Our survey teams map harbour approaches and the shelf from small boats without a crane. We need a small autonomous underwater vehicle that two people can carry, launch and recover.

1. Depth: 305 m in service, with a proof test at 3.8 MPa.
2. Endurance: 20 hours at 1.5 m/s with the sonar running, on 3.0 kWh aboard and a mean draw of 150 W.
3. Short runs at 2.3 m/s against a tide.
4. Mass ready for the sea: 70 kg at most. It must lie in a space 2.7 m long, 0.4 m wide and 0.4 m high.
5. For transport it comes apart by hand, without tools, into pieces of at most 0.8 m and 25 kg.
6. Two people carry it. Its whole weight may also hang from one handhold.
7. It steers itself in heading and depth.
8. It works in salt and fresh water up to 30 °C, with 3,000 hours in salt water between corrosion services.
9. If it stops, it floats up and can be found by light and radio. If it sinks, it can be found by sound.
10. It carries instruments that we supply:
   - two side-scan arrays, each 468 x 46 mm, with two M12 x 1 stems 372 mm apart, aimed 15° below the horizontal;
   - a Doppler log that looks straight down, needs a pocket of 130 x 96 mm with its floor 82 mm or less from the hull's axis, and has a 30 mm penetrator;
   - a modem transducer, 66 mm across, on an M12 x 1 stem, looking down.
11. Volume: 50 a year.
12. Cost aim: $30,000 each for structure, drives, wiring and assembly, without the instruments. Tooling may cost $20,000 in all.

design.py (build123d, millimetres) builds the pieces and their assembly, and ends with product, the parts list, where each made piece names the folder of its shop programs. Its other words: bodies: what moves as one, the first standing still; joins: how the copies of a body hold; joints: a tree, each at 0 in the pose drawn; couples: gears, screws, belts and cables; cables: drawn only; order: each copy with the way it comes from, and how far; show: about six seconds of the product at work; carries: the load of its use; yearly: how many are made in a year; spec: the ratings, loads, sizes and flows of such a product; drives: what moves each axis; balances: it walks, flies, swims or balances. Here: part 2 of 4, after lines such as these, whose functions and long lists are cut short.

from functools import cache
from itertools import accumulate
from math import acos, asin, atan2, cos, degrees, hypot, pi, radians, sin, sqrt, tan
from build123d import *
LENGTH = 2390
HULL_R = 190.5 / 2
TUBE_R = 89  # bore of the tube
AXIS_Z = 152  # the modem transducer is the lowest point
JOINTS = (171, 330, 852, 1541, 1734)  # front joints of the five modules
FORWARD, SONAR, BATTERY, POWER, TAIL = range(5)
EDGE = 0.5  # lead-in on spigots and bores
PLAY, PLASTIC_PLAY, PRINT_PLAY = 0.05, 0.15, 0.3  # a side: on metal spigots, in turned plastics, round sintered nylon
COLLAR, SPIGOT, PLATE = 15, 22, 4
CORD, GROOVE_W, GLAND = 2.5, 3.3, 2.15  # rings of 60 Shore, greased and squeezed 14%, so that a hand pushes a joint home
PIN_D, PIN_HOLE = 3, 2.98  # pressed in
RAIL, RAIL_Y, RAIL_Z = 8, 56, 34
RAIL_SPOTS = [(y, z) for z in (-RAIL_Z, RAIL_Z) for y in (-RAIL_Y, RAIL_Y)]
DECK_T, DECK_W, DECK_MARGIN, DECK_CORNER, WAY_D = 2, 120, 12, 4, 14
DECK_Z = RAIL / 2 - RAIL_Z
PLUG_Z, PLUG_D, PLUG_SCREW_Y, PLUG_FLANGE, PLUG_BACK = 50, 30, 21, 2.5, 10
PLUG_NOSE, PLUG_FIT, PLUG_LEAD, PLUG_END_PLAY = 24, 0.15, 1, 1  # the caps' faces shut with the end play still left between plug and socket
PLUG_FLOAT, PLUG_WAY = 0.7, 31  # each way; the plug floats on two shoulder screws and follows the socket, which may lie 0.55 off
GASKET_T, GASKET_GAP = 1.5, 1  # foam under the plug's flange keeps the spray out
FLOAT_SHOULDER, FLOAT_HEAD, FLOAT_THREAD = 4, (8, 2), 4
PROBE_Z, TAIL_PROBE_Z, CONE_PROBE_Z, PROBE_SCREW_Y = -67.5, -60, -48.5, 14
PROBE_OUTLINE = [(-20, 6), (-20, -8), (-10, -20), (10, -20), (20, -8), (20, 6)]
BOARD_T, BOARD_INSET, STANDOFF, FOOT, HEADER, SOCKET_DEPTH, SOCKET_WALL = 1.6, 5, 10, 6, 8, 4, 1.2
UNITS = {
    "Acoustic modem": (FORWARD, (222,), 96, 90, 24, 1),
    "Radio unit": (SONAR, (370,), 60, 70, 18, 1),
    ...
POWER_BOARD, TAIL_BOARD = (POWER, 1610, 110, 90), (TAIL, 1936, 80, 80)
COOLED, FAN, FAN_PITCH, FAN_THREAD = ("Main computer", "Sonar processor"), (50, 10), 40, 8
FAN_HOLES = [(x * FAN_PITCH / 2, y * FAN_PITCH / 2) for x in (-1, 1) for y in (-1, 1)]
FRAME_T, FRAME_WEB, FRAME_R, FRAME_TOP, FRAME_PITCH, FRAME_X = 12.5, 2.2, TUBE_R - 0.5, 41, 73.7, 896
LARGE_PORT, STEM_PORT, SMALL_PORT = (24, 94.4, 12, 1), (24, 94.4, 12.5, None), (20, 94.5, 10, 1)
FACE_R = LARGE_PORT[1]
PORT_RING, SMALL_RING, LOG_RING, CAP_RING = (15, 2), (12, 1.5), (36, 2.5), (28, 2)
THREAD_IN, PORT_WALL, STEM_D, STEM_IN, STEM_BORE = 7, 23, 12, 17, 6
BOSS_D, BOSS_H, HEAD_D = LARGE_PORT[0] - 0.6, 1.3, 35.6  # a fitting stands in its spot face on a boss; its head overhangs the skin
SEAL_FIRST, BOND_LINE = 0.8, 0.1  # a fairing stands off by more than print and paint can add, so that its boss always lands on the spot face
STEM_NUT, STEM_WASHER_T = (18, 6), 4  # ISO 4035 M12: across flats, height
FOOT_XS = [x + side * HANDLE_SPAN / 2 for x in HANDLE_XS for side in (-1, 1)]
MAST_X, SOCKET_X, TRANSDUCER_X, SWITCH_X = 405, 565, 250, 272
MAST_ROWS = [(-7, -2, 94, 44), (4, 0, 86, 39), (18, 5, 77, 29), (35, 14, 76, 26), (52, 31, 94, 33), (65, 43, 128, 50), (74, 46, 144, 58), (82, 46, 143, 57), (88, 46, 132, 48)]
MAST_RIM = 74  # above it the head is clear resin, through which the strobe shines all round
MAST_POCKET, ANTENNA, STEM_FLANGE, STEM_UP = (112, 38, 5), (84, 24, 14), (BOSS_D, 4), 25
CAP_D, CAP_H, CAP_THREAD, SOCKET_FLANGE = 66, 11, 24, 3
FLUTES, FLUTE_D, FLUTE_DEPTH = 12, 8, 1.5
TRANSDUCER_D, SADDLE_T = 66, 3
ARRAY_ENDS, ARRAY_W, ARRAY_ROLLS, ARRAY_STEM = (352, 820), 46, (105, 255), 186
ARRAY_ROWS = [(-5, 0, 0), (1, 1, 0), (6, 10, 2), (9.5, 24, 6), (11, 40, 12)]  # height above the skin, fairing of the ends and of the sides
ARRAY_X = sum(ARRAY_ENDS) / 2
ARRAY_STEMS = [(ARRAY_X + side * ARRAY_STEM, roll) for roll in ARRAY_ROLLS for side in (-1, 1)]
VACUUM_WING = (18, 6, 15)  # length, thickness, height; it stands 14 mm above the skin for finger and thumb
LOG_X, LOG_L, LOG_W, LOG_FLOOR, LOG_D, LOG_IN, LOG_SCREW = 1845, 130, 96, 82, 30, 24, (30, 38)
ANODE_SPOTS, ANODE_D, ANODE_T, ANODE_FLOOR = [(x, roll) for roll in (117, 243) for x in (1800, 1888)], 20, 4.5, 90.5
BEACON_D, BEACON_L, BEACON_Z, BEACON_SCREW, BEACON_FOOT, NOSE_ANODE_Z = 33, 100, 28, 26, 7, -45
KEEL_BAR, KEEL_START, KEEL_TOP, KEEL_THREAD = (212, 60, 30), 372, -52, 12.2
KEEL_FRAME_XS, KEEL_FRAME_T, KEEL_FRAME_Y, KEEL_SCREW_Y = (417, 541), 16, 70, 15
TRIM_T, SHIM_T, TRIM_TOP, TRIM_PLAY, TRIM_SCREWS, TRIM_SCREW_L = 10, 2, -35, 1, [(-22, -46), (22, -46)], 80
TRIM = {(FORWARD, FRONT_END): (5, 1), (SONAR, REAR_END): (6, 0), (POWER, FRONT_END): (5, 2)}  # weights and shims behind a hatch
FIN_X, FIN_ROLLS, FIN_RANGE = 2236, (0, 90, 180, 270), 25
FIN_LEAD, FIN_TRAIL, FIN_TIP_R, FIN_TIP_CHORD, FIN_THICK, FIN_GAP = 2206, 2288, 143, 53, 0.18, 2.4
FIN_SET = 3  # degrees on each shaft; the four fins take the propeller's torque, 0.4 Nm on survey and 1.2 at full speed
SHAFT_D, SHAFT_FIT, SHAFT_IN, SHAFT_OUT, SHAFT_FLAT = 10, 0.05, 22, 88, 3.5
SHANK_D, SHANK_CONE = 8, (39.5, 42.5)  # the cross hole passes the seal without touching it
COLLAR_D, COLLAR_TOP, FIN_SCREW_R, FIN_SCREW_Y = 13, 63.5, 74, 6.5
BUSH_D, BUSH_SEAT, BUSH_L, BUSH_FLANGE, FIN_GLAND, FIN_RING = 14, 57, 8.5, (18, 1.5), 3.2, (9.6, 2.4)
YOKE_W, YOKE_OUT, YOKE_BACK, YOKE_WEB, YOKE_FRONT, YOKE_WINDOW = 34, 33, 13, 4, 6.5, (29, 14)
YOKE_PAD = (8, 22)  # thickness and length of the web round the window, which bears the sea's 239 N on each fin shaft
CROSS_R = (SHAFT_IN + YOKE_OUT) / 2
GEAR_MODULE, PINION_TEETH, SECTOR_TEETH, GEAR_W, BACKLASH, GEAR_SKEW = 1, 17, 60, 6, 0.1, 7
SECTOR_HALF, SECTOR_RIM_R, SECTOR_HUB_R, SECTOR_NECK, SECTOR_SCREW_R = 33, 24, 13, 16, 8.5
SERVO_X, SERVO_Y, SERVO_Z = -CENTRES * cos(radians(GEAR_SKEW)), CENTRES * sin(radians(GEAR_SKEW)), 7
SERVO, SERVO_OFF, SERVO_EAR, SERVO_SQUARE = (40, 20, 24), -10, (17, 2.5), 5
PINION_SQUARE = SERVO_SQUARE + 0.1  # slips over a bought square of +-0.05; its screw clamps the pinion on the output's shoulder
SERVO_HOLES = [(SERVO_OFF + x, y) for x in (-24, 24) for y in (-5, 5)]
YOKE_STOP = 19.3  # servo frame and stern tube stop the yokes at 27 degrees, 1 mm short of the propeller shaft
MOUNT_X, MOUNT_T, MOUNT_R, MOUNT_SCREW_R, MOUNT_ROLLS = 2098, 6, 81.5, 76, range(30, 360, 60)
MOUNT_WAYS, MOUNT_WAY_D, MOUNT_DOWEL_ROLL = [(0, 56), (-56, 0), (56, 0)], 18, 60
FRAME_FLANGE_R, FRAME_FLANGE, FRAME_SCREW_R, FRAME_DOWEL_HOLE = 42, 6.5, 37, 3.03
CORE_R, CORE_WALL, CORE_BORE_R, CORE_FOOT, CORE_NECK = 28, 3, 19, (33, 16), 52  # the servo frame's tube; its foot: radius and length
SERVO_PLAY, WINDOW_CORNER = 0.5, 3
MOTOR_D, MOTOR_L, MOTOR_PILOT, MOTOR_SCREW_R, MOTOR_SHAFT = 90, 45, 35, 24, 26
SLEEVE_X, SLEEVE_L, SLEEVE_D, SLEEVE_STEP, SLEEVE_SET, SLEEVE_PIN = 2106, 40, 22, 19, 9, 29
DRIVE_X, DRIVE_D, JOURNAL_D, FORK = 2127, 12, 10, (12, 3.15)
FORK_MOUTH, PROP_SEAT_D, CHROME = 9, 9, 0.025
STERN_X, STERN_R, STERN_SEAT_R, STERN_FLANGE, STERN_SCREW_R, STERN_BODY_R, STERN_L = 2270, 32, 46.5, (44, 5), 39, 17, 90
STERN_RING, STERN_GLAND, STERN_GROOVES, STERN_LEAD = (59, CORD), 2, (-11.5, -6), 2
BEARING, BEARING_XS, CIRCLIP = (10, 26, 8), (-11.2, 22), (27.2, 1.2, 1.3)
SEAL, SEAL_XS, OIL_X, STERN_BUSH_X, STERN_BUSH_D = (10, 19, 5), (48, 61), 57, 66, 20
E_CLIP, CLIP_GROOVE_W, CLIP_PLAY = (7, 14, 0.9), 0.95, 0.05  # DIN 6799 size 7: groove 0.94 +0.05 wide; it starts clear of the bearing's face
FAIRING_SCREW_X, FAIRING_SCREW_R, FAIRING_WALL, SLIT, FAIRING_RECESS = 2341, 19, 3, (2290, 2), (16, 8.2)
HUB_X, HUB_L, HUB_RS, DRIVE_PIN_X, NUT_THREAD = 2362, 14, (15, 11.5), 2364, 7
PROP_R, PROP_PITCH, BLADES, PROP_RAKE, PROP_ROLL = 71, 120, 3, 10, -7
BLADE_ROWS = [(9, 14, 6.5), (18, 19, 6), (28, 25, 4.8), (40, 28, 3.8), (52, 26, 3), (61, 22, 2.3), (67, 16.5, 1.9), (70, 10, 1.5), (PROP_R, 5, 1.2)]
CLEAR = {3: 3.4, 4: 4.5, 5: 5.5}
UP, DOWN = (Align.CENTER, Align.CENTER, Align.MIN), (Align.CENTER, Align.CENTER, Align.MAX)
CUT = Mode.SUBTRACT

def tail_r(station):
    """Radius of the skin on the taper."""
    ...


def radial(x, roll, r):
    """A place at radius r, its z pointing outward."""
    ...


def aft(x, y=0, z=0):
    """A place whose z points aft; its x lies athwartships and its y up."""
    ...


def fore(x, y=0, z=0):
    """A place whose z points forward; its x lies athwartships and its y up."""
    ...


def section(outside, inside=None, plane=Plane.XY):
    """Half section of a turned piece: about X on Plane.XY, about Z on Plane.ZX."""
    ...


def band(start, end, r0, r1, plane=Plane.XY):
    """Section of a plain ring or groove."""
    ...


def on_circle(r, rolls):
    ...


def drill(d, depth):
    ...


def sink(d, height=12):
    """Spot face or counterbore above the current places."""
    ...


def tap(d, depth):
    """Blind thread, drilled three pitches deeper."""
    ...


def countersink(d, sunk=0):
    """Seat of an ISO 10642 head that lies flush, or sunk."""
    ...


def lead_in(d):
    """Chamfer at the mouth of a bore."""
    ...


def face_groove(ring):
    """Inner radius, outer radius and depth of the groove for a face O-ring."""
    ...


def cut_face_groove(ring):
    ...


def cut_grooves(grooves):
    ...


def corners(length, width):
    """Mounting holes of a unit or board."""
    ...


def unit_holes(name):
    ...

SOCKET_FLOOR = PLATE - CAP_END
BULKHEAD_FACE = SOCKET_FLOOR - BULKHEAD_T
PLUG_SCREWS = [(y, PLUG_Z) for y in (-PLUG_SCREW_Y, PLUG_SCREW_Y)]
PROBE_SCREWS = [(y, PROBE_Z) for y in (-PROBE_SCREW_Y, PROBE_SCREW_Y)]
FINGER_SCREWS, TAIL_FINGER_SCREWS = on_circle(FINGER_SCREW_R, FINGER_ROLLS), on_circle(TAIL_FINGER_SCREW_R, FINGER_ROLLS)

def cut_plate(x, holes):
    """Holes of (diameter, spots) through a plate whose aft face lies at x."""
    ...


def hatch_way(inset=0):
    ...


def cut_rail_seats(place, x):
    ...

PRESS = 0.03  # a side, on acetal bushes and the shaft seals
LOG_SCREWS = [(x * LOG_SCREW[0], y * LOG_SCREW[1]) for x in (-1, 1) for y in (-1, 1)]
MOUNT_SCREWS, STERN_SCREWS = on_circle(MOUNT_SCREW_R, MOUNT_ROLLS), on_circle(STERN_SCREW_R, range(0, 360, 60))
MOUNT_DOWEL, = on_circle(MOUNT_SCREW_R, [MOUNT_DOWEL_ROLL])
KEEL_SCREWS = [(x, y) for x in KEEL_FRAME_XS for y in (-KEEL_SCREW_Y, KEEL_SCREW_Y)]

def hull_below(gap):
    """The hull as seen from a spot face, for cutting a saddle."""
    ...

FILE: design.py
def bedding(body, stem_xs):
    """Sealant between a fairing and the hull. It is still wet when the stems' nuts are tightened, and yields until the bosses land."""
    with BuildPart() as bed:
        add(body)
        with Locations(Pos(0, 0, -FACE_R) * Rot(0, 90, 0)):
            Cylinder(HULL_R + SEAL_FIRST, 600, mode=Mode.INTERSECT)
        hull_below(0)
        with Locations([(x, 0, -STEM_IN) for x in stem_xs]):
            sink(STEM_PORT[0] + 2, 2 * STEM_IN)
    return bed.part


MAST_HEAD_X = MAST_ROWS[-1][1]
POCKET_FLOOR = MAST_RIM - MAST_POCKET[2]
ANTENNA_FEET = 2  # the resin runs under the carrier
MAST_WAY = [(0, 0, STEM_UP), (0, 0, STEM_UP + 8), (24, 0, POCKET_FLOOR - 8), (24, 0, POCKET_FLOOR)]
MAST_WAY_D, ANTENNA_CABLE = 8, 4


def head_pocket():
    """Floor of the pocket in the mast's head."""
    with BuildSketch(Plane.XY.offset(POCKET_FLOOR)) as floor:
        with Locations((MAST_HEAD_X, 0)):
            Ellipse(MAST_POCKET[0] / 2, MAST_POCKET[1] / 2)
    return floor.sketch


def mast_way(d):
    """Passage from the stem up to the pocket."""
    with BuildPart() as passage:
        with BuildLine():
            FilletPolyline(*MAST_WAY, radius=3.5 * ANTENNA_CABLE)
        with BuildSketch(Plane.XY.offset(STEM_UP)):
            Circle(d / 2)
        sweep()
    return passage.part


@cache
def mast_body():
    """Outside of the mast and its clear head."""
    with BuildPart() as body:
        for z, x, chord, thick in MAST_ROWS:
            with BuildSketch(Plane.XY.offset(z)):
                with Locations((x, 0)):
                    Ellipse(chord / 2, thick / 2)
        loft()
    return body.part


@cache
def make_mast():
    """Sits astride the hull on its stem; the antennas are potted onto its head."""
    with BuildPart() as mast:
        add(mast_body())
        split(bisect_by=Plane.XY.offset(MAST_RIM), keep=Keep.BOTTOM)
        hull_below(SEAL_FIRST)
        extrude(head_pocket(), MAST_POCKET[2], mode=CUT)
        with Locations((0, 0, STEM_FLANGE[1])):
            drill(STEM_FLANGE[0] + 2 * PRINT_PLAY, 10)
            sink(14.3, STEM_UP - STEM_FLANGE[1] + 0.5)
        add(mast_way(MAST_WAY_D), mode=CUT)
    return mast.part


@cache
def make_mast_bed():
    return bedding(mast_body(), [0])


@cache
def make_antenna():
    """Satellite and wireless antennas on one carrier; the strobe's side-emitting lamps stand above them and the mast's rim."""
    with BuildPart() as antenna:
        with BuildSketch():
            SlotOverall(*ANTENNA[:2])
        extrude(amount=2)
        with Locations((-22, 0, 2), (22, 0, 2)):
            Box(18, 18, 5, align=UP)
        with Locations((0, -6, 2), (0, 6, 2)):
            Cylinder(3, ANTENNA[2] - 2, align=UP)
        with Locations((MAST_WAY[-1][0] - MAST_HEAD_X, 0, 0)):
            Cylinder(2.5, ANTENNA_FEET, align=DOWN)
        with GridLocations(ANTENNA[0] - ANTENNA[1], ANTENNA[1] - 8, 2, 2):
            Cylinder(3, ANTENNA_FEET, align=DOWN)
    return antenna.part


@cache
def make_potting():
    """The clear head, cast in a silicone mould on the mast's rim. It also fills the passage and the stem round the cable, so that no water follows it into the hull."""
    with BuildPart() as resin:
        add(mast_body())
        split(bisect_by=Plane.XY.offset(MAST_RIM))
        extrude(head_pocket(), MAST_POCKET[2])
        add(mast_way(MAST_WAY_D))
        revolve(band(-STEM_IN, STEM_UP, ANTENNA_CABLE / 2, STEM_BORE / 2, Plane.ZX), Axis.Z)
        add(mast_way(ANTENNA_CABLE), mode=CUT)
        with Locations((MAST_HEAD_X, 0, POCKET_FLOOR + ANTENNA_FEET)):
            add(make_antenna(), mode=CUT)
    return resin.part


STEM_OUT = [(-STEM_IN, STEM_D / 2 - 0.7), (0.7 - STEM_IN, STEM_D / 2), (0, STEM_D / 2), (0, STEM_FLANGE[0] / 2), (STEM_FLANGE[1], STEM_FLANGE[0] / 2), (STEM_FLANGE[1], 7), (STEM_UP - EDGE, 7), (STEM_UP, 7 - EDGE)]
STEM_KEYS = [(z, z + 3, 6) for z in (9, 17)]  # grooves that key the potting


@cache
def make_mast_stem():
    """Penetrator that the mast is potted onto."""
    with BuildPart() as stem:
        revolve(section(STEM_OUT, [(-STEM_IN, STEM_BORE / 2), (STEM_UP, STEM_BORE / 2)], Plane.ZX), Axis.Z)
        for key in STEM_KEYS:
            revolve(band(*key, 8, Plane.ZX), Axis.Z, mode=CUT)
        cut_face_groove(PORT_RING)
    return stem.part


CAP_OUT = [(0, CAP_D / 2), (CAP_H - 6, CAP_D / 2), (CAP_H, CAP_D / 2 - 6, 6)]
CAP_DEPTH, CAP_RELIEF, FLUTE_R = 6.5, 2, (CAP_D + FLUTE_D) / 2 - FLUTE_DEPTH


@cache
def make_port_cap():
    """Screws onto the power and data socket; its O-ring keeps the contacts dry and the thread tight."""
    with BuildPart() as cap:
        revolve(section(CAP_OUT, [(0, CAP_THREAD / 2), (CAP_DEPTH, CAP_THREAD / 2), (CAP_DEPTH, 0), (CAP_H, 0)], Plane.ZX), Axis.Z)
        revolve(band(CAP_DEPTH - CAP_RELIEF, CAP_DEPTH, 0, CAP_THREAD / 2 + 0.2, Plane.ZX), Axis.Z, mode=CUT)
        cut_face_groove(CAP_RING)
        with PolarLocations(FLUTE_R, FLUTES):
            sink(FLUTE_D, CAP_H)
    return cap.part


@cache
def make_stem_washer():
    """Lies in the tube's bore, and gives a stem's nut a flat seat."""
    with BuildPart() as washer:
        revolve(band(0, STEM_WASHER_T + 1, STEM_PORT[2] / 2, STEM_PORT[0] / 2, Plane.ZX), Axis.Z)
        with Locations(Pos(0, 0, STEM_WASHER_T - TUBE_R) * Rot(0, 90, 0)):
            Cylinder(TUBE_R, 2 * STEM_PORT[0], rotation=(0, 0, 90), mode=Mode.INTERSECT)
    return washer.part


def fitting(port, ring, height):
    """Boss, threaded stem and seal groove of a bought hull fitting."""
    Cylinder(port[0] / 2 - 0.3, height, align=UP)
    Cylinder(port[2] / 2, THREAD_IN, align=DOWN)
    cut_face_groove(ring)


def headed_fitting(d, top):
    fitting(LARGE_PORT, PORT_RING, top)
    revolve(band(BOSS_H, top, BOSS_D / 2 - 0.5, d / 2, Plane.ZX), Axis.Z)


@cache
def make_service_socket():
    with BuildPart() as socket:
        headed_fitting(HEAD_D, SOCKET_FLANGE)
        with Locations((0, 0, SOCKET_FLANGE)):
            Cylinder(CAP_THREAD / 2, 5.5, align=UP)
        with Locations((0, 0, SOCKET_FLANGE + 5.5)):
            with PolarLocations(6, 8):
                drill(2, 4)
    return socket.part


@cache
def make_power_switch():
    with BuildPart() as switch:
        headed_fitting(HEAD_D, 3.6)
        chamfer(switch.edges().sort_by(Axis.Z)[-1], 1.5)
    return switch.part


@cache
def make_water_sensor():
    with BuildPart() as sensor:
        headed_fitting(54, 5)
        chamfer(sensor.edges().sort_by(Axis.Z)[-1], 2)
        with Locations((0, 0, 5)):
            with PolarLocations(10, 4):
                drill(5, 1)
    return sensor.part


@cache
def make_transducer():
    shoulder = HULL_R - FACE_R + SADDLE_T
    with BuildPart() as transducer:
        fitting(LARGE_PORT, PORT_RING, shoulder)
        with Locations((0, 0, shoulder)):
            Cylinder(TRANSDUCER_D / 2, AXIS_Z - FACE_R - shoulder, align=UP)
        fillet(transducer.edges().sort_by(Axis.Z)[-1], 14)
    return transducer.part


@cache
def make_transducer_saddle():
    """Fairs the wedge between the transducer and the round hull. It is bonded to the hull and stays clear of the transducer, which bears on its seal face alone."""
    with BuildPart() as saddle:
        revolve(band(-8, HULL_R - FACE_R + SADDLE_T - SEAL_FIRST, LARGE_PORT[0] / 2 + PRINT_PLAY, TRANSDUCER_D / 2, Plane.ZX), Axis.Z)
        hull_below(BOND_LINE)
    return saddle.part


@cache
def make_small_fitting():
    """Depth sensor and relief valves share this body."""
    with BuildPart() as body:
        fitting(SMALL_PORT, SMALL_RING, 3.5)
        chamfer(body.edges().sort_by(Axis.Z)[-1], 1)
        with BuildSketch(Plane.XY.offset(3.5)):
            RegularPolygon(2.5, 6, major_radius=False)
        extrude(amount=-2.5, mode=CUT)
    return body.part


@cache
def make_vacuum_plug():
    """Turned by hand at its wing, so that the hull opens without a key."""
    with BuildPart() as plug:
        fitting(SMALL_PORT, SMALL_RING, 3.5)
        with BuildSketch(Plane.XY.offset(3.5)):
            SlotOverall(*VACUUM_WING[:2])
        extrude(amount=VACUUM_WING[2])
        chamfer(plug.edges().group_by(Axis.Z)[-1], 1)
    return plug.part


@cache
def array_body():
    with BuildPart() as body:
        for height, ends, sides in ARRAY_ROWS:
            with BuildSketch(Plane.XY.offset(HULL_R - FACE_R + height)):
                SlotOverall(ARRAY_ENDS[1] - ARRAY_ENDS[0] - 2 * ends, ARRAY_W - 2 * sides)
        loft()
    return body.part


@cache
def make_array_bed():
    return bedding(array_body(), [-ARRAY_STEM, ARRAY_STEM])


@cache
def make_sonar_array():
    """Potted array with a hollow back and two sealed stems; the cable leaves through one."""
    with BuildPart() as array:
        add(array_body())
        hull_below(SEAL_FIRST)
        for x in (-ARRAY_STEM, ARRAY_STEM):
            with Locations((x, 0, 0)):
                Cylinder(STEM_FLANGE[0] / 2, 3, align=UP)
                Cylinder(STEM_D / 2, STEM_IN, align=DOWN)
            r0, r1, depth = face_groove(PORT_RING)
            revolve(Pos(x, 0, 0) * band(0, depth, r0, r1, Plane.ZX), Axis((x, 0, 0), (0, 0, 1)), mode=CUT)
    return array.part


LOG_FLANGE, LOG_SKIRT, LOG_PROUD, LOG_CLEAR = 3, (134, 124, 44), 1.4, 0.5  # the window's moulded skirt covers the pocket's edge, clear of the paint


@cache
def make_doppler_log():
    """Phased array and electronics behind a window that follows the hull; only its penetrator goes through the keel."""
    with BuildPart() as skirt:
        with BuildSketch():
            RectangleRounded(*LOG_SKIRT)
        extrude(amount=20, both=True)
        with Locations(Pos(0, 0, -LOG_FLOOR) * Rot(0, 90, 0)):
            Cylinder(HULL_R + LOG_PROUD, 2 * LOG_L, mode=Mode.INTERSECT)
            Cylinder(HULL_R + LOG_CLEAR, 2 * LOG_L, mode=CUT)
    with BuildPart() as log:
        with BuildSketch():
            SlotOverall(LOG_L - 0.6, LOG_W - 0.6)
        extrude(amount=20)
        with Locations(Pos(0, 0, -LOG_FLOOR) * Rot(0, 90, 0)):
            Cylinder(HULL_R + LOG_PROUD, 2 * LOG_L, mode=Mode.INTERSECT)
        add(skirt.part)
        Cylinder(LOG_D / 2 - 0.1, LOG_IN, align=DOWN)
        cut_face_groove(LOG_RING)
        with Locations([(x, y, LOG_FLANGE) for x, y in LOG_SCREWS]):
            sink(8)
            drill(CLEAR[4], LOG_FLANGE)
    return log.part


@cache
def make_anode():
    with BuildPart() as anode:
        Cylinder(ANODE_D / 2, ANODE_T, align=UP)
        with Locations((0, 0, ANODE_T)):
            drill(CLEAR[4], ANODE_T)
            countersink(4)
    return anode.part


@cache
def make_beacon():
    with BuildPart() as beacon:
        Cylinder(BEACON_D / 2, BEACON_L)
        chamfer(beacon.edges().filter_by(GeomType.CIRCLE), 1.5)
    return beacon.part


@cache
def make_beacon_cradle():
    """Shuts the beacon in against the bulkhead; two windows let the water to it."""
    with BuildPart() as cradle:
        with BuildSketch(Plane.YZ):
            with Locations((0, BEACON_D / 2)):
                Circle(BEACON_D / 2 + 4)
            Rectangle(BEACON_D + 8, BEACON_D / 2, align=(Align.CENTER, Align.MIN))
            Rectangle(2 * BEACON_SCREW + 14, BEACON_FOOT, align=(Align.CENTER, Align.MIN))
            Rectangle(2 * BEACON_D, BEACON_D, align=(Align.CENTER, Align.MAX), mode=CUT)
        extrude(amount=BEACON_L / 2 + 3, both=True)
        with BuildSketch(Plane.YZ):
            SlotCenterPoint((0, 0), (0, BEACON_D / 2), BEACON_D + 2 * PRINT_PLAY)
        extrude(amount=BEACON_L / 2 + PRINT_PLAY, both=True, mode=CUT)
        with BuildSketch(Plane.XY.offset(BEACON_D / 3)):
            with GridLocations(BEACON_L / 2, 0, 2, 1):
                Rectangle(BEACON_L / 3, 2 * BEACON_D)
        extrude(amount=BEACON_D, mode=CUT)
        with Locations([(0, y, BEACON_FOOT) for y in (-BEACON_SCREW, BEACON_SCREW)]):
            drill(CLEAR[4], BEACON_FOOT)
    return cradle.part


# Ballast

def trim_plate(thickness):
    """Passes through a cap's opening, under the deck."""
    with BuildPart() as plate:
        with BuildSketch() as outline:
            add(hatch_way(TRIM_PLAY))
            split(bisect_by=Plane.XZ.offset(-TRIM_TOP))
            fillet(outline.vertices().group_by(Axis.Y)[-1], 3)
            with Locations(TRIM_SCREWS):
                Circle(CLEAR[5] / 2, mode=CUT)
        extrude(amount=thickness)
    return plate.part


@cache
def make_trim_weight():
    return trim_plate(TRIM_T)


@cache
def make_trim_shim():
    return trim_plate(SHIM_T)


@cache
def make_keel_weight():
    """Lies at the very bottom of the sonar hull; the origin is the front of its top face."""
    with BuildPart() as weight:
        Box(*KEEL_BAR, align=(Align.MIN, Align.CENTER, Align.MAX))
        with Locations([(x - KEEL_START, y, 0) for x, y in KEEL_SCREWS]):
            tap(5, KEEL_THREAD)
    return weight.part


@cache
def make_keel_frame():
    """Carries the keel weight and the deck on the tube's bore, and keeps all four rails in line."""
    with BuildPart() as frame:
        with BuildSketch(Plane.YZ) as outline:
            Circle(FRAME_R)
            with Locations((0, FRAME_TOP)):
                Rectangle(2 * KEEL_FRAME_Y, 2 * HULL_R, align=(Align.CENTER, Align.MAX), mode=Mode.INTERSECT)
            with Locations((0, DECK_Z)):
                Rectangle(DECK_W + 2 * DECK_T + 2 * PRINT_PLAY, RAIL_Z - RAIL - DECK_Z, align=(Align.CENTER, Align.MIN), mode=CUT)
                Rectangle(2 * (RAIL_Y - RAIL), HULL_R, align=(Align.CENTER, Align.MIN), mode=CUT)
            fillet(outline.vertices().group_by(Axis.Y)[-1], 3)
            with Locations(RAIL_SPOTS):
                Rectangle(*2 * [RAIL + 2 * PRINT_PLAY], mode=CUT)
            with Locations((0, KEEL_TOP)):
                Rectangle(KEEL_BAR[1] + 2 * PRINT_PLAY, HULL_R, align=(Align.CENTER, Align.MAX), mode=CUT)
        extrude(amount=KEEL_FRAME_T / 2, both=True)
        with Locations([(0, y, DECK_Z) for y in (-KEEL_SCREW_Y, KEEL_SCREW_Y)]):
            drill(CLEAR[5], DECK_Z - KEEL_TOP)
    return frame.part


# Fins and their drive

def foil(chord, thick, tail):
    """Outline of a symmetric four-digit section, nose at the origin, with a blunt trailing edge."""
    def half(t):
        return 5 * thick * (0.2969 * sqrt(t) - 0.126 * t - 0.3516 * t**2 + 0.2843 * t**3 - 0.1036 * t**4) + tail / 2 * t

    side = [(chord * t, half(t)) for t in (1, 0.8, 0.6, 0.42, 0.28, 0.16, 0.07, 0.02)]
    with BuildSketch() as sketch:
        with BuildLine():
            curve = Spline(*side, (0, 0), *[(x, -y) for x, y in reversed(side)])
            Line(curve @ 1, curve @ 0)
        make_face()
    return sketch.sketch


FLAT_START = COLLAR_TOP + 2


@cache
def make_fin():
    """The origin lies on the shaft's collar."""
    lead_r, trail_r = tail_r(FIN_LEAD) + FIN_GAP, tail_r(FIN_TRAIL) + FIN_GAP
    taper = (FIN_TRAIL - FIN_LEAD - FIN_TIP_CHORD) / (FIN_TIP_R - lead_r)
    rows = [(r, 0) for r in (40, 58, 76, 94, 110, 123, 132)] + [(137.5, 0.7), (141, 2.6), (FIN_TIP_R, 6)]  # radius, rounding of the tip's corner
    sections = []
    for r, rounding in rows:
        chord = FIN_TIP_CHORD + taper * (FIN_TIP_R - r) - rounding
        sections.append(Rot(0, 0, -FIN_SET) * Pos(FIN_TRAIL - FIN_X - chord, 0, r - COLLAR_TOP) * foil(chord, chord * (FIN_THICK - rounding / 100), 1.2))
    root = Plane((FIN_LEAD - FIN_X, 0, lead_r - COLLAR_TOP), z_dir=(lead_r - trail_r, 0, FIN_TRAIL - FIN_LEAD))
    with BuildPart() as fin:
        loft(sections)
        with Locations((0, 0, -8)):
            Cone(10, 5, 36, align=UP)
        split(bisect_by=root)
        drill(COLLAR_D + 0.6, 10)
        sink(SHAFT_D + PRINT_PLAY, FLAT_START - COLLAR_TOP + 0.3)
        with BuildSketch():  # the shaft's flat drives the fin
            Circle((SHAFT_D + PRINT_PLAY) / 2)
            split(bisect_by=Plane.XZ.offset(-SHAFT_FLAT))
        extrude(amount=SHAFT_OUT - COLLAR_TOP + 0.5, mode=CUT)
        with Locations(Pos(0, FIN_SCREW_Y, FIN_SCREW_R - COLLAR_TOP) * Rot(-90, 0, 0)):
            drill(3.2, 16)
            countersink(3)
            sink(2.24 * 3)
    return fin.part


END_PLAY = 0.25  # under each collar
COLLAR_FOOT = BUSH_SEAT + BUSH_FLANGE[1] + END_PLAY
SHAFT_R, SHANK_R = (SHAFT_D - SHAFT_FIT) / 2, (SHANK_D - SHAFT_FIT) / 2
FIN_SHAFT_OUT = [(r - SHAFT_IN, y) for r, y in ((SHAFT_IN, SHANK_R - 1), (SHAFT_IN + 2, SHANK_R), (SHANK_CONE[0], SHANK_R), (SHANK_CONE[1], SHAFT_R), (COLLAR_FOOT, SHAFT_R), (COLLAR_FOOT, COLLAR_D / 2),
                                                (COLLAR_TOP, COLLAR_D / 2), (COLLAR_TOP, SHAFT_R), (SHAFT_OUT - EDGE, SHAFT_R), (SHAFT_OUT, SHAFT_R - EDGE))]


@cache
def make_fin_shaft():
    with BuildPart() as shaft:
        revolve(section(FIN_SHAFT_OUT, plane=Plane.ZX), Axis.Z)
        with Locations((0, SHAFT_FLAT, FLAT_START - SHAFT_IN)):
            Box(SHAFT_D, SHAFT_D, SHAFT_OUT, align=(Align.CENTER, Align.MIN, Align.MIN), mode=CUT)
        with Locations(aft(SHAFT_D / 2, 0, CROSS_R - SHAFT_IN), Pos(0, SHAFT_D / 2, FIN_SCREW_R - SHAFT_IN) * Rot(-90, 0, 0)):
            drill(3, SHAFT_D)
    return shaft.part


BUSH_BORE = 10.1  # it closes to 10.05 in its seat
FIN_BUSH_OUT = [(-BUSH_L, BUSH_D / 2 - 0.3), (0.8 - BUSH_L, BUSH_D / 2 + PRESS), (0, BUSH_D / 2 + PRESS), (0, BUSH_FLANGE[0] / 2), (BUSH_FLANGE[1], BUSH_FLANGE[0] / 2)]
FIN_BUSH_IN = [(-BUSH_L, BUSH_BORE / 2), (BUSH_FLANGE[1] - 0.3, BUSH_BORE / 2), (BUSH_FLANGE[1], BUSH_BORE / 2 + 0.3)]


@cache
def make_fin_bush():
    with BuildPart() as bush:
        revolve(section(FIN_BUSH_OUT, FIN_BUSH_IN, Plane.ZX), Axis.Z)
    return bush.part


YOKE_FILLET, CROSS_D, CROSS_SINK_D = 3, 3.1, 6


@cache
def make_yoke():
    """Joins two fin shafts round the propeller shaft, and sets their thrusts against each other; z is their axis. The other yoke swings past beside the pad."""
    with BuildPart() as yoke:
        with BuildSketch(Plane.XZ) as outline:
            with Locations((-YOKE_BACK, 0)):
                Rectangle(YOKE_BACK + YOKE_FRONT, 2 * YOKE_OUT, align=(Align.MIN, Align.CENTER))
            with Locations((YOKE_WEB - YOKE_BACK, 0)):
                Rectangle(2 * YOKE_BACK, 2 * SHAFT_IN, align=(Align.MIN, Align.CENTER), mode=CUT)
            with Locations((-YOKE_BACK, 0)):
                Rectangle(*YOKE_PAD, align=(Align.MIN, Align.CENTER))
            fillet([v for v in outline.vertices() if abs(v.X - YOKE_WEB + YOKE_BACK) < 1e-6], YOKE_FILLET)
        extrude(amount=YOKE_W / 2, both=True)
        with BuildSketch(Plane.YZ):
            SlotOverall(*YOKE_WINDOW)
        extrude(amount=-YOKE_BACK, mode=CUT)
        with Locations((0, 0, YOKE_OUT)):
            drill(SHANK_D, 2 * YOKE_OUT)
            with Locations((0, -SECTOR_SCREW_R), (0, SECTOR_SCREW_R)):
                drill(3, YOKE_OUT - SHAFT_IN)
        with Locations([radial(0, roll, YOKE_OUT) for roll in (0, 180)]):
            lead_in(SHANK_D)
        with Locations([fore(-YOKE_FRONT, 0, z) for z in (-CROSS_R, CROSS_R)]):
            sink(CROSS_SINK_D)
            drill(CROSS_D, 2 * YOKE_FRONT)
    return yoke.part


def gear(teeth):
    """Involute outline, 20 degrees, with a tooth on +x."""
    pitch_r, pressure = GEAR_MODULE * teeth / 2, radians(20)
    base_r, root_r, tip_r = pitch_r * cos(pressure), pitch_r - 1.25 * GEAR_MODULE, pitch_r + GEAR_MODULE

    def point(r, tooth, side):
        roll = acos(min(1, base_r / r))
        half = (pi * GEAR_MODULE / 2 - BACKLASH) / (2 * pitch_r) + tan(pressure) - pressure - tan(roll) + roll
        angle = 2 * pi * tooth / teeth + side * half
        return r * cos(angle), r * sin(angle)

    with BuildSketch() as sketch:
        with BuildLine():
            for tooth in range(teeth):
                for side in (-1, 1):
                    ThreePointArc(*[point(r, tooth, side) for r in (max(base_r, root_r), pitch_r, tip_r)])
                    if base_r > root_r:
                        Line(point(root_r, tooth, side), point(base_r, tooth, side))
                RadiusArc(point(tip_r, tooth, -1), point(tip_r, tooth, 1), -tip_r)
                RadiusArc(point(root_r, tooth, 1), point(root_r, tooth + 1, -1), -root_r)
        make_face()
    return sketch.sketch


SECTOR_SCREWS = on_circle(SECTOR_SCREW_R, (GEAR_SKEW, GEAR_SKEW + 180))


@cache
def sector_blank():
    """Hub, neck and rim before the teeth are cut."""
    tip_r = GEAR_MODULE * (SECTOR_TEETH / 2 + 1)
    with BuildSketch() as blank:
        Circle(tip_r)
        Circle(SECTOR_RIM_R, mode=CUT)
        Polygon((0, 0), *[(2 * tip_r, side * 2 * tip_r * tan(radians(SECTOR_HALF))) for side in (-1, 1)], align=None, mode=Mode.INTERSECT)
        Circle(SECTOR_HUB_R)
        Rectangle(SECTOR_RIM_R + 1, SECTOR_NECK, align=(Align.MIN, Align.CENTER))
        fillet([v for v in blank.vertices() if abs(abs(v.Y) - SECTOR_NECK / 2) < 1e-6], 2)
    return blank.sketch


@cache
def make_sector():
    with BuildPart() as sector:
        extrude(sector_blank(), GEAR_W)
        extrude(gear(SECTOR_TEETH), GEAR_W, mode=Mode.INTERSECT)
        with Locations((0, 0, GEAR_W)):
            drill(SHANK_D, GEAR_W)
            with Locations(SECTOR_SCREWS):
                drill(3.2, GEAR_W)
                countersink(3)
    return sector.part


@cache
def make_pinion():
    with BuildPart() as pinion:
        extrude(gear(PINION_TEETH), GEAR_W)
        Box(PINION_SQUARE, PINION_SQUARE, GEAR_W, align=UP, mode=CUT)
    return pinion.part


PINION_SEAT = YOKE_OUT - SERVO_Z


@cache
def make_servo_case():
    """Low 40 x 20 servo with the usual 48 x 10 hole pattern."""
    with BuildPart() as case:
        with BuildSketch():
            with Locations((SERVO_OFF, 0)):
                RectangleRounded(*SERVO[:2], 1.5)
        extrude(amount=SERVO[2])
        with Locations((SERVO_OFF, 0, SERVO_EAR[0])):
            Box(SERVO[0] + 14, SERVO[1] - 2, SERVO_EAR[1], align=UP)
        Cylinder(6.5, SERVO[2] + 1.5, align=UP)
        with Locations([(x, y, sum(SERVO_EAR)) for x, y in SERVO_HOLES]):
            drill(3.2, SERVO_EAR[1])
        with Locations((0, 0, SERVO_EAR[0])):
            sink(8.06)
    return case.part


@cache
def make_servo_output():
    with BuildPart() as output:
        with Locations((0, 0, PINION_SEAT)):
            Cylinder(4, PINION_SEAT - SERVO_EAR[0], align=DOWN)
            Box(SERVO_SQUARE, SERVO_SQUARE, GEAR_W - 0.2, align=UP)
        with Locations((0, 0, PINION_SEAT + GEAR_W)):
            drill(3, 8)
    return output.part


FRAME_SCREWS, FRAME_DOWELS = on_circle(FRAME_SCREW_R, range(45, 360, 90)), on_circle(FRAME_SCREW_R, (90, 270))
CORE_FIN, SERVO_SEAT, SERVO_ROLLS = FIN_X - MOUNT_X - MOUNT_T, SERVO_Z + SERVO_EAR[0], FIN_ROLLS[:2]
CORE_L, CORE_MOUTH_R = CORE_FIN - YOKE_STOP, CORE_FOOT[0] - CORE_WALL
CORE_OUT = [(0, FRAME_FLANGE_R), (FRAME_FLANGE, FRAME_FLANGE_R), (FRAME_FLANGE, CORE_FOOT[0]), (CORE_FOOT[1], CORE_R), (CORE_L - EDGE, CORE_R), (CORE_L, CORE_R - EDGE)]
CORE_IN = [(0, CORE_MOUTH_R), (FRAME_FLANGE - 1, CORE_MOUTH_R), (CORE_FOOT[1] - 1, CORE_R - CORE_WALL), (CORE_NECK - 8, CORE_R - CORE_WALL), (CORE_NECK - 2, CORE_BORE_R), (CORE_L, CORE_BORE_R)]
SERVO_WINDOW = [size + 2 * SERVO_PLAY for size in SERVO[:2]]


def servo_seat(roll):
    """On the servo frame: where a servo's ears bear, in line with its output."""
    return Pos(CORE_FIN, 0, 0) * Rot(roll, 0, 0) * Pos(SERVO_X, SERVO_Y, SERVO_SEAT)


@cache
def make_servo_frame():
    """Core that holds both servos round the propeller shaft. It is of the cone's alloy and stands on the same face of the motor bulkhead, so the meshes keep their distance warm or cold."""
    with BuildPart() as frame:
        revolve(section(CORE_OUT, CORE_IN), Axis.X)
        with Locations([aft(FRAME_FLANGE, y, z) for y, z in FRAME_SCREWS]):
            drill(CLEAR[4], FRAME_FLANGE)
        with Locations([aft(FRAME_FLANGE, y, z) for y, z in FRAME_DOWELS]):
            drill(FRAME_DOWEL_HOLE, FRAME_FLANGE)
        for roll in SERVO_ROLLS:
            with Locations(radial(CORE_NECK, roll, SERVO_SEAT)):
                Box(CORE_L, 2 * CORE_R, CORE_R, align=(Align.MIN, Align.CENTER, Align.MIN), mode=CUT)
            with BuildSketch(Plane(servo_seat(roll))):
                with Locations((SERVO_OFF, 0)):
                    RectangleRounded(*SERVO_WINDOW, WINDOW_CORNER)
            extrude(amount=-SERVO_EAR[0], mode=CUT)
            with Locations([servo_seat(roll) * Pos(x, y) for x, y in SERVO_HOLES]):
                drill(3, SERVO_EAR[0])
    return frame.part


# Propulsion

MOTOR_SCREWS = on_circle(MOTOR_SCREW_R, (0, 90, 180, 270))
TAIL_PROBE_SCREWS = [(y, z) for z in (TAIL_PROBE_Z, CONE_PROBE_Z) for y, _ in PROBE_SCREWS]

@cache
def make_motor_bulkhead():
    """Carries motor, servo frame and rails, and takes the motor's heat to the cone."""
    r = MOUNT_R - PLAY
    with BuildPart() as bulkhead:
        revolve(section([(0, r), (MOUNT_T - EDGE, r), (MOUNT_T, r - EDGE)]), Axis.X)
        cut_plate(MOUNT_T, [(MOTOR_PILOT, [(0, 0)]), (CLEAR[5], MOTOR_SCREWS), (CLEAR[4], MOUNT_SCREWS + RAIL_SPOTS), (4, FRAME_SCREWS), (3, TAIL_PROBE_SCREWS + TAIL_FINGER_SCREWS),
                            (MOUNT_WAY_D, MOUNT_WAYS), (PIN_D + 0.1, [MOUNT_DOWEL]), (PIN_HOLE, FRAME_DOWELS)])
        cut_rail_seats(fore, 0)
    return bulkhead.part


@cache
def make_motor_case():
    with BuildPart() as case:
        Cylinder(MOTOR_D / 2, MOTOR_L, align=DOWN)
        chamfer(case.edges().sort_by(Axis.Z)[0], 3)
        Cylinder(MOTOR_PILOT / 2 - 0.02, 3, align=UP)
        with Locations(MOTOR_SCREWS):
            drill(5, 8)
        with Locations((0, 0, 3)):
            drill(JOURNAL_D + 0.06, MOTOR_L - 3)
    return case.part


@cache
def make_motor_rotor():
    with BuildPart() as rotor:
        with Locations((0, 0, MOTOR_SHAFT)):
            Cylinder(JOURNAL_D / 2, MOTOR_SHAFT + MOTOR_L - 6, align=DOWN)
        with Locations((0, JOURNAL_D / 2 - 0.5, 8)):
            Box(JOURNAL_D, 2, MOTOR_SHAFT, align=(Align.CENTER, Align.MIN, Align.MIN), mode=CUT)
    return rotor.part


SLEEVE_R = DRIVE_D / 2 + 0.2  # takes up the offset between motor and stern tube
SLEEVE_IN = [(0, JOURNAL_D / 2 + EDGE), (EDGE, JOURNAL_D / 2), (SLEEVE_STEP, JOURNAL_D / 2), (SLEEVE_STEP, SLEEVE_R), (SLEEVE_L - 1, SLEEVE_R), (SLEEVE_L, SLEEVE_R + 1)]


@cache
def make_coupling():
    """Set on the motor's flat; its cross pin slides into the fork of the propeller shaft."""
    with BuildPart() as sleeve:
        revolve(section([(0, SLEEVE_D / 2), (SLEEVE_L, SLEEVE_D / 2)], SLEEVE_IN), Axis.X)
        with Locations(radial(SLEEVE_SET, 0, SLEEVE_D / 2)):
            drill(5, SLEEVE_D / 2)
        with Locations(radial(SLEEVE_PIN, 90, SLEEVE_D / 2)):
            drill(PIN_HOLE, SLEEVE_D)
    return sleeve.part


SHOULDER, THREAD_X = STERN_X + BEARING_XS[0] - DRIVE_X, HUB_X + HUB_L - EDGE - DRIVE_X
SHAFT_L = THREAD_X + NUT_THREAD + EDGE
JOURNAL_R, RUNNING_R = (JOURNAL_D + 0.01) / 2, (JOURNAL_D - 0.03) / 2 - CHROME  # tight in the bearings, which slip over the hard-chromed track of the seals
JOURNAL_END, PROP_SEAT = STERN_X + BEARING_XS[1] + BEARING[2] + 1 - DRIVE_X, HUB_X - DRIVE_X  # the seals pass the pin hole on the thinner seat
PROP_SHAFT_OUT = [(0, DRIVE_D / 2 - 1), (1, DRIVE_D / 2), (SHOULDER, DRIVE_D / 2), (SHOULDER, JOURNAL_R), (JOURNAL_END, JOURNAL_R), (JOURNAL_END + 1, RUNNING_R), (PROP_SEAT - 2, RUNNING_R),
                  (PROP_SEAT, PROP_SEAT_D / 2), (THREAD_X - EDGE, PROP_SEAT_D / 2), (THREAD_X, PROP_SEAT_D / 2 - EDGE), (THREAD_X, 3), (SHAFT_L - 0.7, 3), (SHAFT_L, 2.3)]
CLIP_GROOVES = [(x, x + CLIP_GROOVE_W, E_CLIP[0] / 2) for x in (SHOULDER + BEARING[2] + CLIP_PLAY, STERN_X + BEARING_XS[1] - DRIVE_X - CLIP_PLAY - CLIP_GROOVE_W)]
THREAD_RELIEF = (THREAD_X, THREAD_X + 1.5, 2.3)


@cache
def make_propeller_shaft():
    with BuildPart() as shaft:
        revolve(section(PROP_SHAFT_OUT), Axis.X)
        cut_grooves([*CLIP_GROOVES, THREAD_RELIEF])
        Box(2 * FORK[0], 2 * DRIVE_D, FORK[1], mode=CUT)
        with BuildSketch(Plane.XZ):  # the mouth turns the fork onto the coupling's pin
            RegularPolygon(FORK_MOUTH / 2, 4)
        extrude(amount=DRIVE_D, both=True, mode=CUT)
        with Locations(radial(DRIVE_PIN_X - DRIVE_X, 0, JOURNAL_R)):
            drill(PIN_HOLE, JOURNAL_D + 1)
    return shaft.part


STERN_NOSE = FIN_X + YOKE_STOP - STERN_X
BEARING_FLOOR = BEARING_XS[1] + BEARING[2]
STERN_OUT = [(STERN_NOSE, STERN_R - PLAY - EDGE), (STERN_NOSE + EDGE, STERN_R - PLAY), (0, STERN_R - PLAY), (0, STERN_FLANGE[0]), STERN_FLANGE[::-1], (STERN_FLANGE[1], STERN_BODY_R + 2),
             (STERN_FLANGE[1] + 2, STERN_BODY_R, -2), (STERN_L - 9, STERN_BODY_R), (STERN_L, 12.5)]
BEARING_BORE = [(STERN_NOSE, BEARING[1] / 2 + EDGE), (STERN_NOSE + EDGE, BEARING[1] / 2), (BEARING_FLOOR, BEARING[1] / 2), (BEARING_FLOOR, 11), (BEARING_FLOOR + 1.5, 11), (BEARING_FLOOR + 1.5, 5.5)]
SEAL_BORE = [(SEAL_XS[0], 5.5), (SEAL_XS[0], SEAL[1] / 2), (STERN_BUSH_X, SEAL[1] / 2), (STERN_BUSH_X + 1.4, STERN_BUSH_D / 2), (STERN_L - 1.4, STERN_BUSH_D / 2), (STERN_L, STERN_BUSH_D / 2 + EDGE)]
OIL_ROOM = [(OIL_X - 3.3, SEAL[1] / 2), (OIL_X - 2.3, STERN_BUSH_D / 2), (OIL_X + 2.3, STERN_BUSH_D / 2), (OIL_X + 3.3, SEAL[1] / 2)]  # no hole's edge touches a seal on its way in
STERN_RING_GROOVES = [(x, x + GROOVE_W, STERN_R - STERN_GLAND) for x in STERN_GROOVES]
CIRCLIP_GROOVE = (BEARING_XS[0] - CIRCLIP[2], BEARING_XS[0], CIRCLIP[0] / 2)
STERN_TAPS = [(FAIRING_SCREW_X - STERN_X, 90), (FAIRING_SCREW_X - STERN_X, 270), (OIL_X, 0)]
OIL_FACE_R = STERN_BODY_R - 1


@cache
def make_stern_tube():
    """Two bearings from the front; two seals, their oil room and a bush from aft."""
    with BuildPart() as tube:
        revolve(section(STERN_OUT, BEARING_BORE + SEAL_BORE), Axis.X)
        revolve(section(OIL_ROOM), Axis.X, mode=CUT)
        cut_grooves(STERN_RING_GROOVES)
        revolve(band(*CIRCLIP_GROOVE[:2], 0, CIRCLIP_GROOVE[2]), Axis.X, mode=CUT)
        cut_plate(STERN_FLANGE[1], [(CLEAR[4], STERN_SCREWS)])
        with Locations([radial(x, roll, STERN_BODY_R) for x, roll in STERN_TAPS]):
            drill(4, 10)
        with Locations(radial(OIL_X, 0, OIL_FACE_R)):
            sink(9)
    return tube.part


BEARING_SPACER = (BEARING_XS[1] - BEARING_XS[0] - BEARING[2], 11, BEARING[1] / 2 - PLAY)  # length, inner and outer radius
SEAL_SPACER = (SEAL_XS[1] - SEAL_XS[0] - SEAL[2], 7, SEAL[1] / 2 - PLAY)
STERN_BUSH_L = STERN_L - STERN_BUSH_X
STERN_BUSH_BORE, STERN_BUSH_PILOT = 10.2, STERN_BUSH_D / 2 - 0.15
STERN_BUSH_GROOVE = (STERN_TAPS[0][0] - STERN_BUSH_X - 2.5, STERN_TAPS[0][0] - STERN_BUSH_X + 2.5, 8.3)
STERN_BUSH_OUT = [(0, SEAL[1] / 2 - 0.2), (1.5, STERN_BUSH_PILOT), (STERN_BUSH_GROOVE[1], STERN_BUSH_PILOT), (STERN_BUSH_GROOVE[1] + 0.8, STERN_BUSH_D / 2 + PRESS), (STERN_BUSH_L, STERN_BUSH_D / 2 + PRESS)]


@cache
def make_bearing_spacer():
    with BuildPart() as spacer:
        revolve(band(0, *BEARING_SPACER), Axis.X)
    return spacer.part


@cache
def make_seal_spacer():
    """Keeps the oil room open between the seals."""
    with BuildPart() as spacer:
        revolve(band(0, *SEAL_SPACER), Axis.X)
        with Locations(radial(SEAL_SPACER[0] / 2, 0, SEAL_SPACER[2])):
            drill(3, 4)
    return spacer.part


@cache
def make_stern_bush():
    """Water-lubricated; the tips of the fairing screws stand in its groove."""
    with BuildPart() as bush:
        revolve(section(STERN_BUSH_OUT, [(0, STERN_BUSH_BORE / 2), (STERN_BUSH_L, STERN_BUSH_BORE / 2)]), Axis.X)
        cut_grooves([STERN_BUSH_GROOVE])
    return bush.part


@cache
def make_propeller():
    """Three right-handed blades, raked aft."""
    sections = []
    for r, chord, thick in BLADE_ROWS:
        slope = min(degrees(atan2(PROP_PITCH, 2 * pi * r)), 44)
        middle = HUB_L / 2 + PROP_RAKE * ((r - BLADE_ROWS[0][0]) / PROP_R) ** 1.5
        way = (sin(radians(slope)), 0, cos(radians(slope)))
        sections.append(Plane((middle, r, 0), x_dir=way, z_dir=(0, 1, 0)) * Pos(-chord / 2, 0, 0) * foil(chord, thick, 1))
    with BuildPart() as propeller:
        revolve(section([(0, HUB_RS[0]), (HUB_L, HUB_RS[1])]), Axis.X)
        blade = loft(sections, mode=Mode.PRIVATE)
        with Locations([Rot(k * 360 / BLADES, 0, 0) for k in range(BLADES)]):
            add(blade)
        with Locations(aft(HUB_L)):
            drill(PROP_SEAT_D + PRINT_PLAY, HUB_L)
        with BuildSketch(Plane.XY):  # slot for the drive pin
            SlotOverall(2 * (DRIVE_PIN_X - HUB_X) + PIN_D, PIN_D + PRINT_PLAY)
        extrude(amount=10.5, both=True, mode=CUT)
    return propeller.part


HUB_CAP_L = LENGTH - HUB_X - HUB_L
HUB_CAP_OUT = [(0, HUB_RS[1] - 0.2), (HUB_CAP_L - 1.5, 4.5, 28), (HUB_CAP_L, 0, 7.5)]
TOMMY_X, TOMMY_R, LOCK_R = 4, 7, 9


@cache
def make_hub_cap():
    """Nut that holds the propeller against its pin; a hook spanner turns it."""
    with BuildPart() as cap:
        revolve(section(HUB_CAP_OUT), Axis.X)
        with Locations(fore(0)):
            tap(6, NUT_THREAD + 1)
        with Locations([radial(TOMMY_X, roll, TOMMY_R) for roll in (0, 180)]):
            sink(3)
        with Locations(radial(TOMMY_X, 90, LOCK_R)):  # lock screw
            sink(3.2)
            drill(3, LOCK_R)
    return cap.part


# Boards and bought electronics

def board(length, width):
    with BuildPart() as pcb:
        with BuildSketch():
            Rectangle(length, width)
            with Locations(corners(length, width)):
                Circle(1.6, mode=CUT)
        extrude(amount=BOARD_T)
    return pcb.part


@cache
def make_power_board():
    return board(*POWER_BOARD[2:])


@cache
def make_tail_board():
    return board(*TAIL_BOARD[2:])


@cache
def make_leak_probe():
    with BuildPart() as pcb:
        with BuildSketch():
            Polygon(*PROBE_OUTLINE, align=None)
            with Locations((-PROBE_SCREW_Y, 0), (PROBE_SCREW_Y, 0)):
                Circle(1.6, mode=CUT)
        extrude(amount=BOARD_T)
    return pcb.part


@cache
def make_card(name):
    """Bought board on four tapped feet, with a keyed socket along each side and a finned sink between."""
    length, width, height = UNITS[name][2:5]
    top = FOOT + BOARD_T
    with BuildPart() as card:
        with Locations((0, 0, FOOT)):
            Box(length, width, BOARD_T, align=UP)
        with Locations(unit_holes(name)):
            Cylinder(3, FOOT, align=UP)
            sink(3, FOOT - 0.5)
        with Locations([(0, side * (width / 2 - BOARD_INSET), top) for side in (-1, 1)]):
            Box(length - 20, 2 * BOARD_INSET, HEADER, align=UP)
            with Locations((0, 0, HEADER)):
                Box(length - 20 - 2 * SOCKET_WALL, 2 * (BOARD_INSET - SOCKET_WALL), SOCKET_DEPTH, align=DOWN, mode=CUT)
            with Locations((0, BOARD_INSET, HEADER)):
                Box(3, BOARD_INSET, SOCKET_DEPTH, align=DOWN, mode=CUT)
        with Locations((0, 0, top)):
            Box(length / 2, width / 2, 4, align=UP)
            with GridLocations(0, width / 12, 1, 6):
                Box(length / 2, 1.6, height - top, align=UP)
            with GridLocations(0.76 * length, width / 4, 2, 2):
                Box(length / 8, width / 7, 2.5, align=UP)
        if name in COOLED:
            with Locations([(x, y, height) for x, y in FAN_HOLES]):
                Cylinder(3, height - top, align=DOWN)
                drill(3, FAN_THREAD)
    return card.part


@cache
def make_case(name):
    """Bought unit in a case with four tapped holes underneath."""
    length, width, height = UNITS[name][2:5]
    with BuildPart() as case:
        with BuildSketch():
            RectangleRounded(length, width, 4)
        extrude(amount=height)
        chamfer(case.edges().group_by(Axis.Z)[-1], 1.5)
        with Locations(corners(length, width)):
            sink(3, FOOT)
    return case.part


@cache
def make_data_drive():
    """Carrier whose mouth faces the hatch; the drive is drawn out by its grip."""
    length, width, height = UNITS["Data drive"][2:5]
    with BuildPart() as carrier:
        add(make_case("Data drive"))
        with BuildSketch(Plane(aft(length / 2, 0, (FOOT + height - 1) / 2))):
            Rectangle(width - 10, height - FOOT - 3)
            Rectangle(width - 11, height - FOOT - 4, mode=CUT)
        extrude(amount=-2, mode=CUT)
        with Locations(aft(length / 2, 0, (FOOT + height - 1) / 2)):
            Box(width / 3, 3, 6, align=UP)
    return carrier.part


def connector_flange(hole_d):
    with BuildSketch() as flange:
        RectangleRounded(2 * PLUG_SCREW_Y + 10, PLUG_D + 4, 5)
        with Locations([(y, 0) for y, _ in PLUG_SCREWS]):
            Circle(hole_d / 2, mode=CUT)
    return flange.sketch


def connector_body(lift, hole_d):
    """Flange of a blind-mate connector, and the keyed socket in its back; z points from the cap's plate to its mate."""
    extrude(Pos(0, 0, lift) * connector_flange(hole_d), PLUG_FLANGE)
    with Locations((0, 0, -PLATE - PLUG_BACK)):
        Cylinder(PLUG_D / 2 - 0.2, PLUG_BACK + PLATE + lift, align=UP)
        sink(PLUG_D - 2 * SOCKET_WALL, SOCKET_DEPTH)
        Box(3, PLUG_D, SOCKET_DEPTH, align=(Align.CENTER, Align.MAX, Align.MIN), mode=CUT)


PLUG_GAP, FLOAT_GRIP = -SPIGOT - SOCKET_FLOOR, GASKET_GAP + PLUG_FLANGE
FLOAT_HOLE, SHROUD = FLOAT_SHOULDER + 2 * PLUG_FLOAT, PLUG_GAP - FLOAT_GRIP - PLUG_END_PLAY


@cache
def make_module_plug():
    with BuildPart() as plug:
        connector_body(GASKET_GAP, FLOAT_HOLE)
        Cylinder(PLUG_NOSE / 2, PLUG_GAP - PLUG_END_PLAY, align=UP)
        chamfer(plug.edges().sort_by(Axis.Z)[-1], PLUG_LEAD)
    return plug.part


@cache
def make_module_socket():
    with BuildPart() as socket:
        connector_body(0, CLEAR[3])
        Cylinder(PLUG_D / 2, SHROUD, align=UP)
        with Locations((0, 0, SHROUD)):
            drill(PLUG_NOSE + 2 * PLUG_FIT, SHROUD)
            lead_in(PLUG_NOSE + 2 * PLUG_FIT)
    return socket.part


@cache
def make_plug_gasket():
    """Closed-cell foam, squeezed by a third."""
    with BuildPart() as gasket:
        with BuildSketch():
            add(connector_flange(FLOAT_SHOULDER))
            Circle(PLUG_D / 2, mode=CUT)
        extrude(amount=GASKET_T)
    return gasket.part


@cache
def make_float_screw():
    """Tightens on its shoulder, and leaves the plug free under its head."""
    with BuildPart() as screw:
        Cylinder(FLOAT_HEAD[0] / 2, FLOAT_HEAD[1], align=UP)
        Cylinder(FLOAT_SHOULDER / 2, FLOAT_GRIP, align=DOWN)
        Cylinder(1.5, FLOAT_GRIP + FLOAT_THREAD, align=DOWN)
        key_socket(FLOAT_HEAD[1], 2, 1.5)
    return screw.part


@cache
def make_fan():
    """Frame, motor hub on four struts, and impeller; it blows toward -z."""
    size, height = FAN
    with BuildPart() as fan:
        with BuildSketch():
            RectangleRounded(size, size, 4)
            Circle(size / 2 - 1, mode=CUT)
            with Locations(FAN_HOLES):
                Circle(CLEAR[3] / 2, mode=CUT)
        extrude(amount=height)
        Cylinder(size / 4, height - 0.5, align=UP)
        for turn in (0, 90):
            Box(size - 1, 2, 1.5, rotation=(0, 0, turn), align=UP)
        with Locations((0, 0, 0.6 * height)):
            with PolarLocations(size / 3, 7):
                Box(size / 4, height, 0.8, rotation=(35, 0, 0))
    return fan.part


# Standard parts

def key_socket(z, across, depth):
    with BuildSketch(Plane.XY.offset(z), mode=Mode.PRIVATE) as hexagon:
        RegularPolygon(across / 2, 6, major_radius=False)
    extrude(hexagon.sketch, -depth, mode=CUT)


@cache
def make_cap_screw(d, length):
    head, key = {3: (5.5, 2.5), 4: (7, 3), 5: (8.5, 4)}[d]
    with BuildPart() as screw:
        Cylinder(d / 2, length, align=DOWN)
        Cylinder(head / 2, d, align=UP)
        key_socket(d, key, 0.55 * d)
    return screw.part


@cache
def make_button_screw(d, length):
    head, height, key = {3: (5.7, 1.65, 2), 4: (7.6, 2.2, 2.5)}[d]
    with BuildPart() as screw:
        revolve(section([(-length, d / 2), (0, d / 2), (0, head / 2), (0.3, head / 2), (height, 0.62 * key, 0.6 * head)], plane=Plane.ZX), Axis.Z)
        key_socket(height, key, 0.6 * height)
    return screw.part


@cache
def make_flat_screw(d, length):
    with BuildPart() as screw:
        Cylinder(d / 2, length, align=DOWN)
        Cone(d / 2, 1.12 * d, 0.62 * d, align=DOWN)
        key_socket(0, {3: 2, 4: 2.5}[d], 0.44 * d)
    return screw.part


@cache
def make_set_screw(d, length):
    with BuildPart() as screw:
        revolve(section([(-length, 0.35 * d), (0.15 * d - length, d / 2), (0, d / 2)], plane=Plane.ZX), Axis.Z)
        key_socket(0, d / 2, 2)
    return screw.part


def hexagon(across, height):
    flat, corner = across / 2, 0.6 * across
    bevel = (corner - flat) * tan(radians(30))
    with BuildSketch(mode=Mode.PRIVATE) as outline:
        RegularPolygon(flat, 6, major_radius=False)
    extrude(outline.sketch, height)
    revolve(section([(0, flat), (bevel, corner), (height - bevel, corner), (height, flat)], plane=Plane.ZX), Axis.Z, mode=Mode.INTERSECT)


@cache
def make_stem_nut():
    with BuildPart() as nut:
        hexagon(*STEM_NUT)
        sink(STEM_D)
    return nut.part


@cache
def make_trim_screw():
    with BuildPart() as screw:
        hexagon(8, 3.5)
        Cylinder(2.5, TRIM_SCREW_L, align=DOWN)
    return screw.part


@cache
def make_trim_nut():
    with BuildPart() as nut:
        hexagon(8, 4.7)
        with Locations((0, 0, 4.7)):
            Cone(3.75, 3.2, 1.5, align=UP)
        sink(5)
    return nut.part


@cache
def make_strap_screw():
    with BuildPart() as screw:
        Cylinder(1.5, 3, align=DOWN)
        Cylinder(3, 0.8, align=UP)
        key_socket(0.8, 1.5, 1.5)
    return screw.part


@cache
def make_pin(length):
    with BuildPart() as pin:
        Cylinder(PIN_D / 2, length, align=UP)
        chamfer(pin.edges().filter_by(GeomType.CIRCLE), 0.3)
    return pin.part


@cache
def make_ring(bore, outside, width):
    """Washer, standoff, bearing ring or shaft seal."""
    with BuildPart() as ring:
        revolve(band(0, width, bore / 2, outside / 2, Plane.ZX), Axis.Z)
    return ring.part


@cache
def make_o_ring(bore, cord):
    with BuildPart() as ring:
        Torus((bore + cord) / 2, cord / 2)
    return ring.part


@cache
def make_grommet():
    lip, r = 1.5, WAY_D / 2
    with BuildPart() as grommet:
        revolve(band(-lip, DECK_T + lip, r - 2, r + lip, Plane.ZX), Axis.Z)
        revolve(band(0, DECK_T, r, r + 2 * lip, Plane.ZX), Axis.Z, mode=CUT)
    return grommet.part


@cache
def make_e_clip():
    with BuildPart() as clip:
        with BuildSketch():
            Circle(E_CLIP[1] / 2)
            Circle(E_CLIP[0] / 2, mode=CUT)
            Rectangle(E_CLIP[1], 0.85 * E_CLIP[0], align=(Align.MIN, Align.CENTER), mode=CUT)
        extrude(amount=E_CLIP[2])
    return clip.part


@cache
def make_circlip():
    with BuildPart() as clip:
        with BuildSketch():
            Circle(CIRCLIP[0] / 2)
            Circle(CIRCLIP[0] / 2 - 2.8, mode=CUT)
            Rectangle(CIRCLIP[0], 6, align=(Align.MIN, Align.CENTER), mode=CUT)
        extrude(amount=CIRCLIP[1])
    return clip.part


# Places of all copies, from the nose tip on the hull's axis

def along(x):
    return Pos(x, 0, 0)


def deck_z(module):
    return FRAME_TOP if module == BATTERY else DECK_Z


def unit_places(name):
    module, stations, *_, side = UNITS[name]
    return [Pos(x, 0, deck_z(module) + DECK_T * (side > 0)) * Rot(90 - 90 * side, 0, 0) for x in stations]


def unit_screws(module):
    """They go through the deck from its other side."""
    return [at * Pos(x, y, -DECK_T) * Rot(180, 0, 0) for name, unit in UNITS.items() if unit[0] == module for at in unit_places(name) for x, y in unit_holes(name)]


def in_grooves(x, grooves):
    return [aft(x + (start + end) / 2) for start, end, _ in grooves]


def on_face(place, ring):
    return place * Pos(0, 0, face_groove(ring)[2] / 2)


def under_stem(place):
    """The flat side of the washer on a stem."""
    return place * Pos(0, 0, TUBE_R - STEM_WASHER_T - FACE_R)


def trim_depth(end, weights=None, shims=None):
    """Height of the stack behind a trim hatch, or of a part of it."""
    return TRIM_T * (TRIM[end][0] if weights is None else weights) + SHIM_T * (TRIM[end][1] if shims is None else shims)


MODULES = ("Forward", "Sonar", "Battery", "Power", "Tail")
HULL_FACE = JOINTS[FORWARD] + BULKHEAD_FACE
FEET = [radial(x, 0, FACE_R) for x in FOOT_XS]
STEMS = [radial(x, roll, FACE_R) for x, roll in [(MAST_X, 0), *ARRAY_STEMS]]
ARRAYS = [radial(ARRAY_X, roll, FACE_R) for roll in ARRAY_ROLLS]
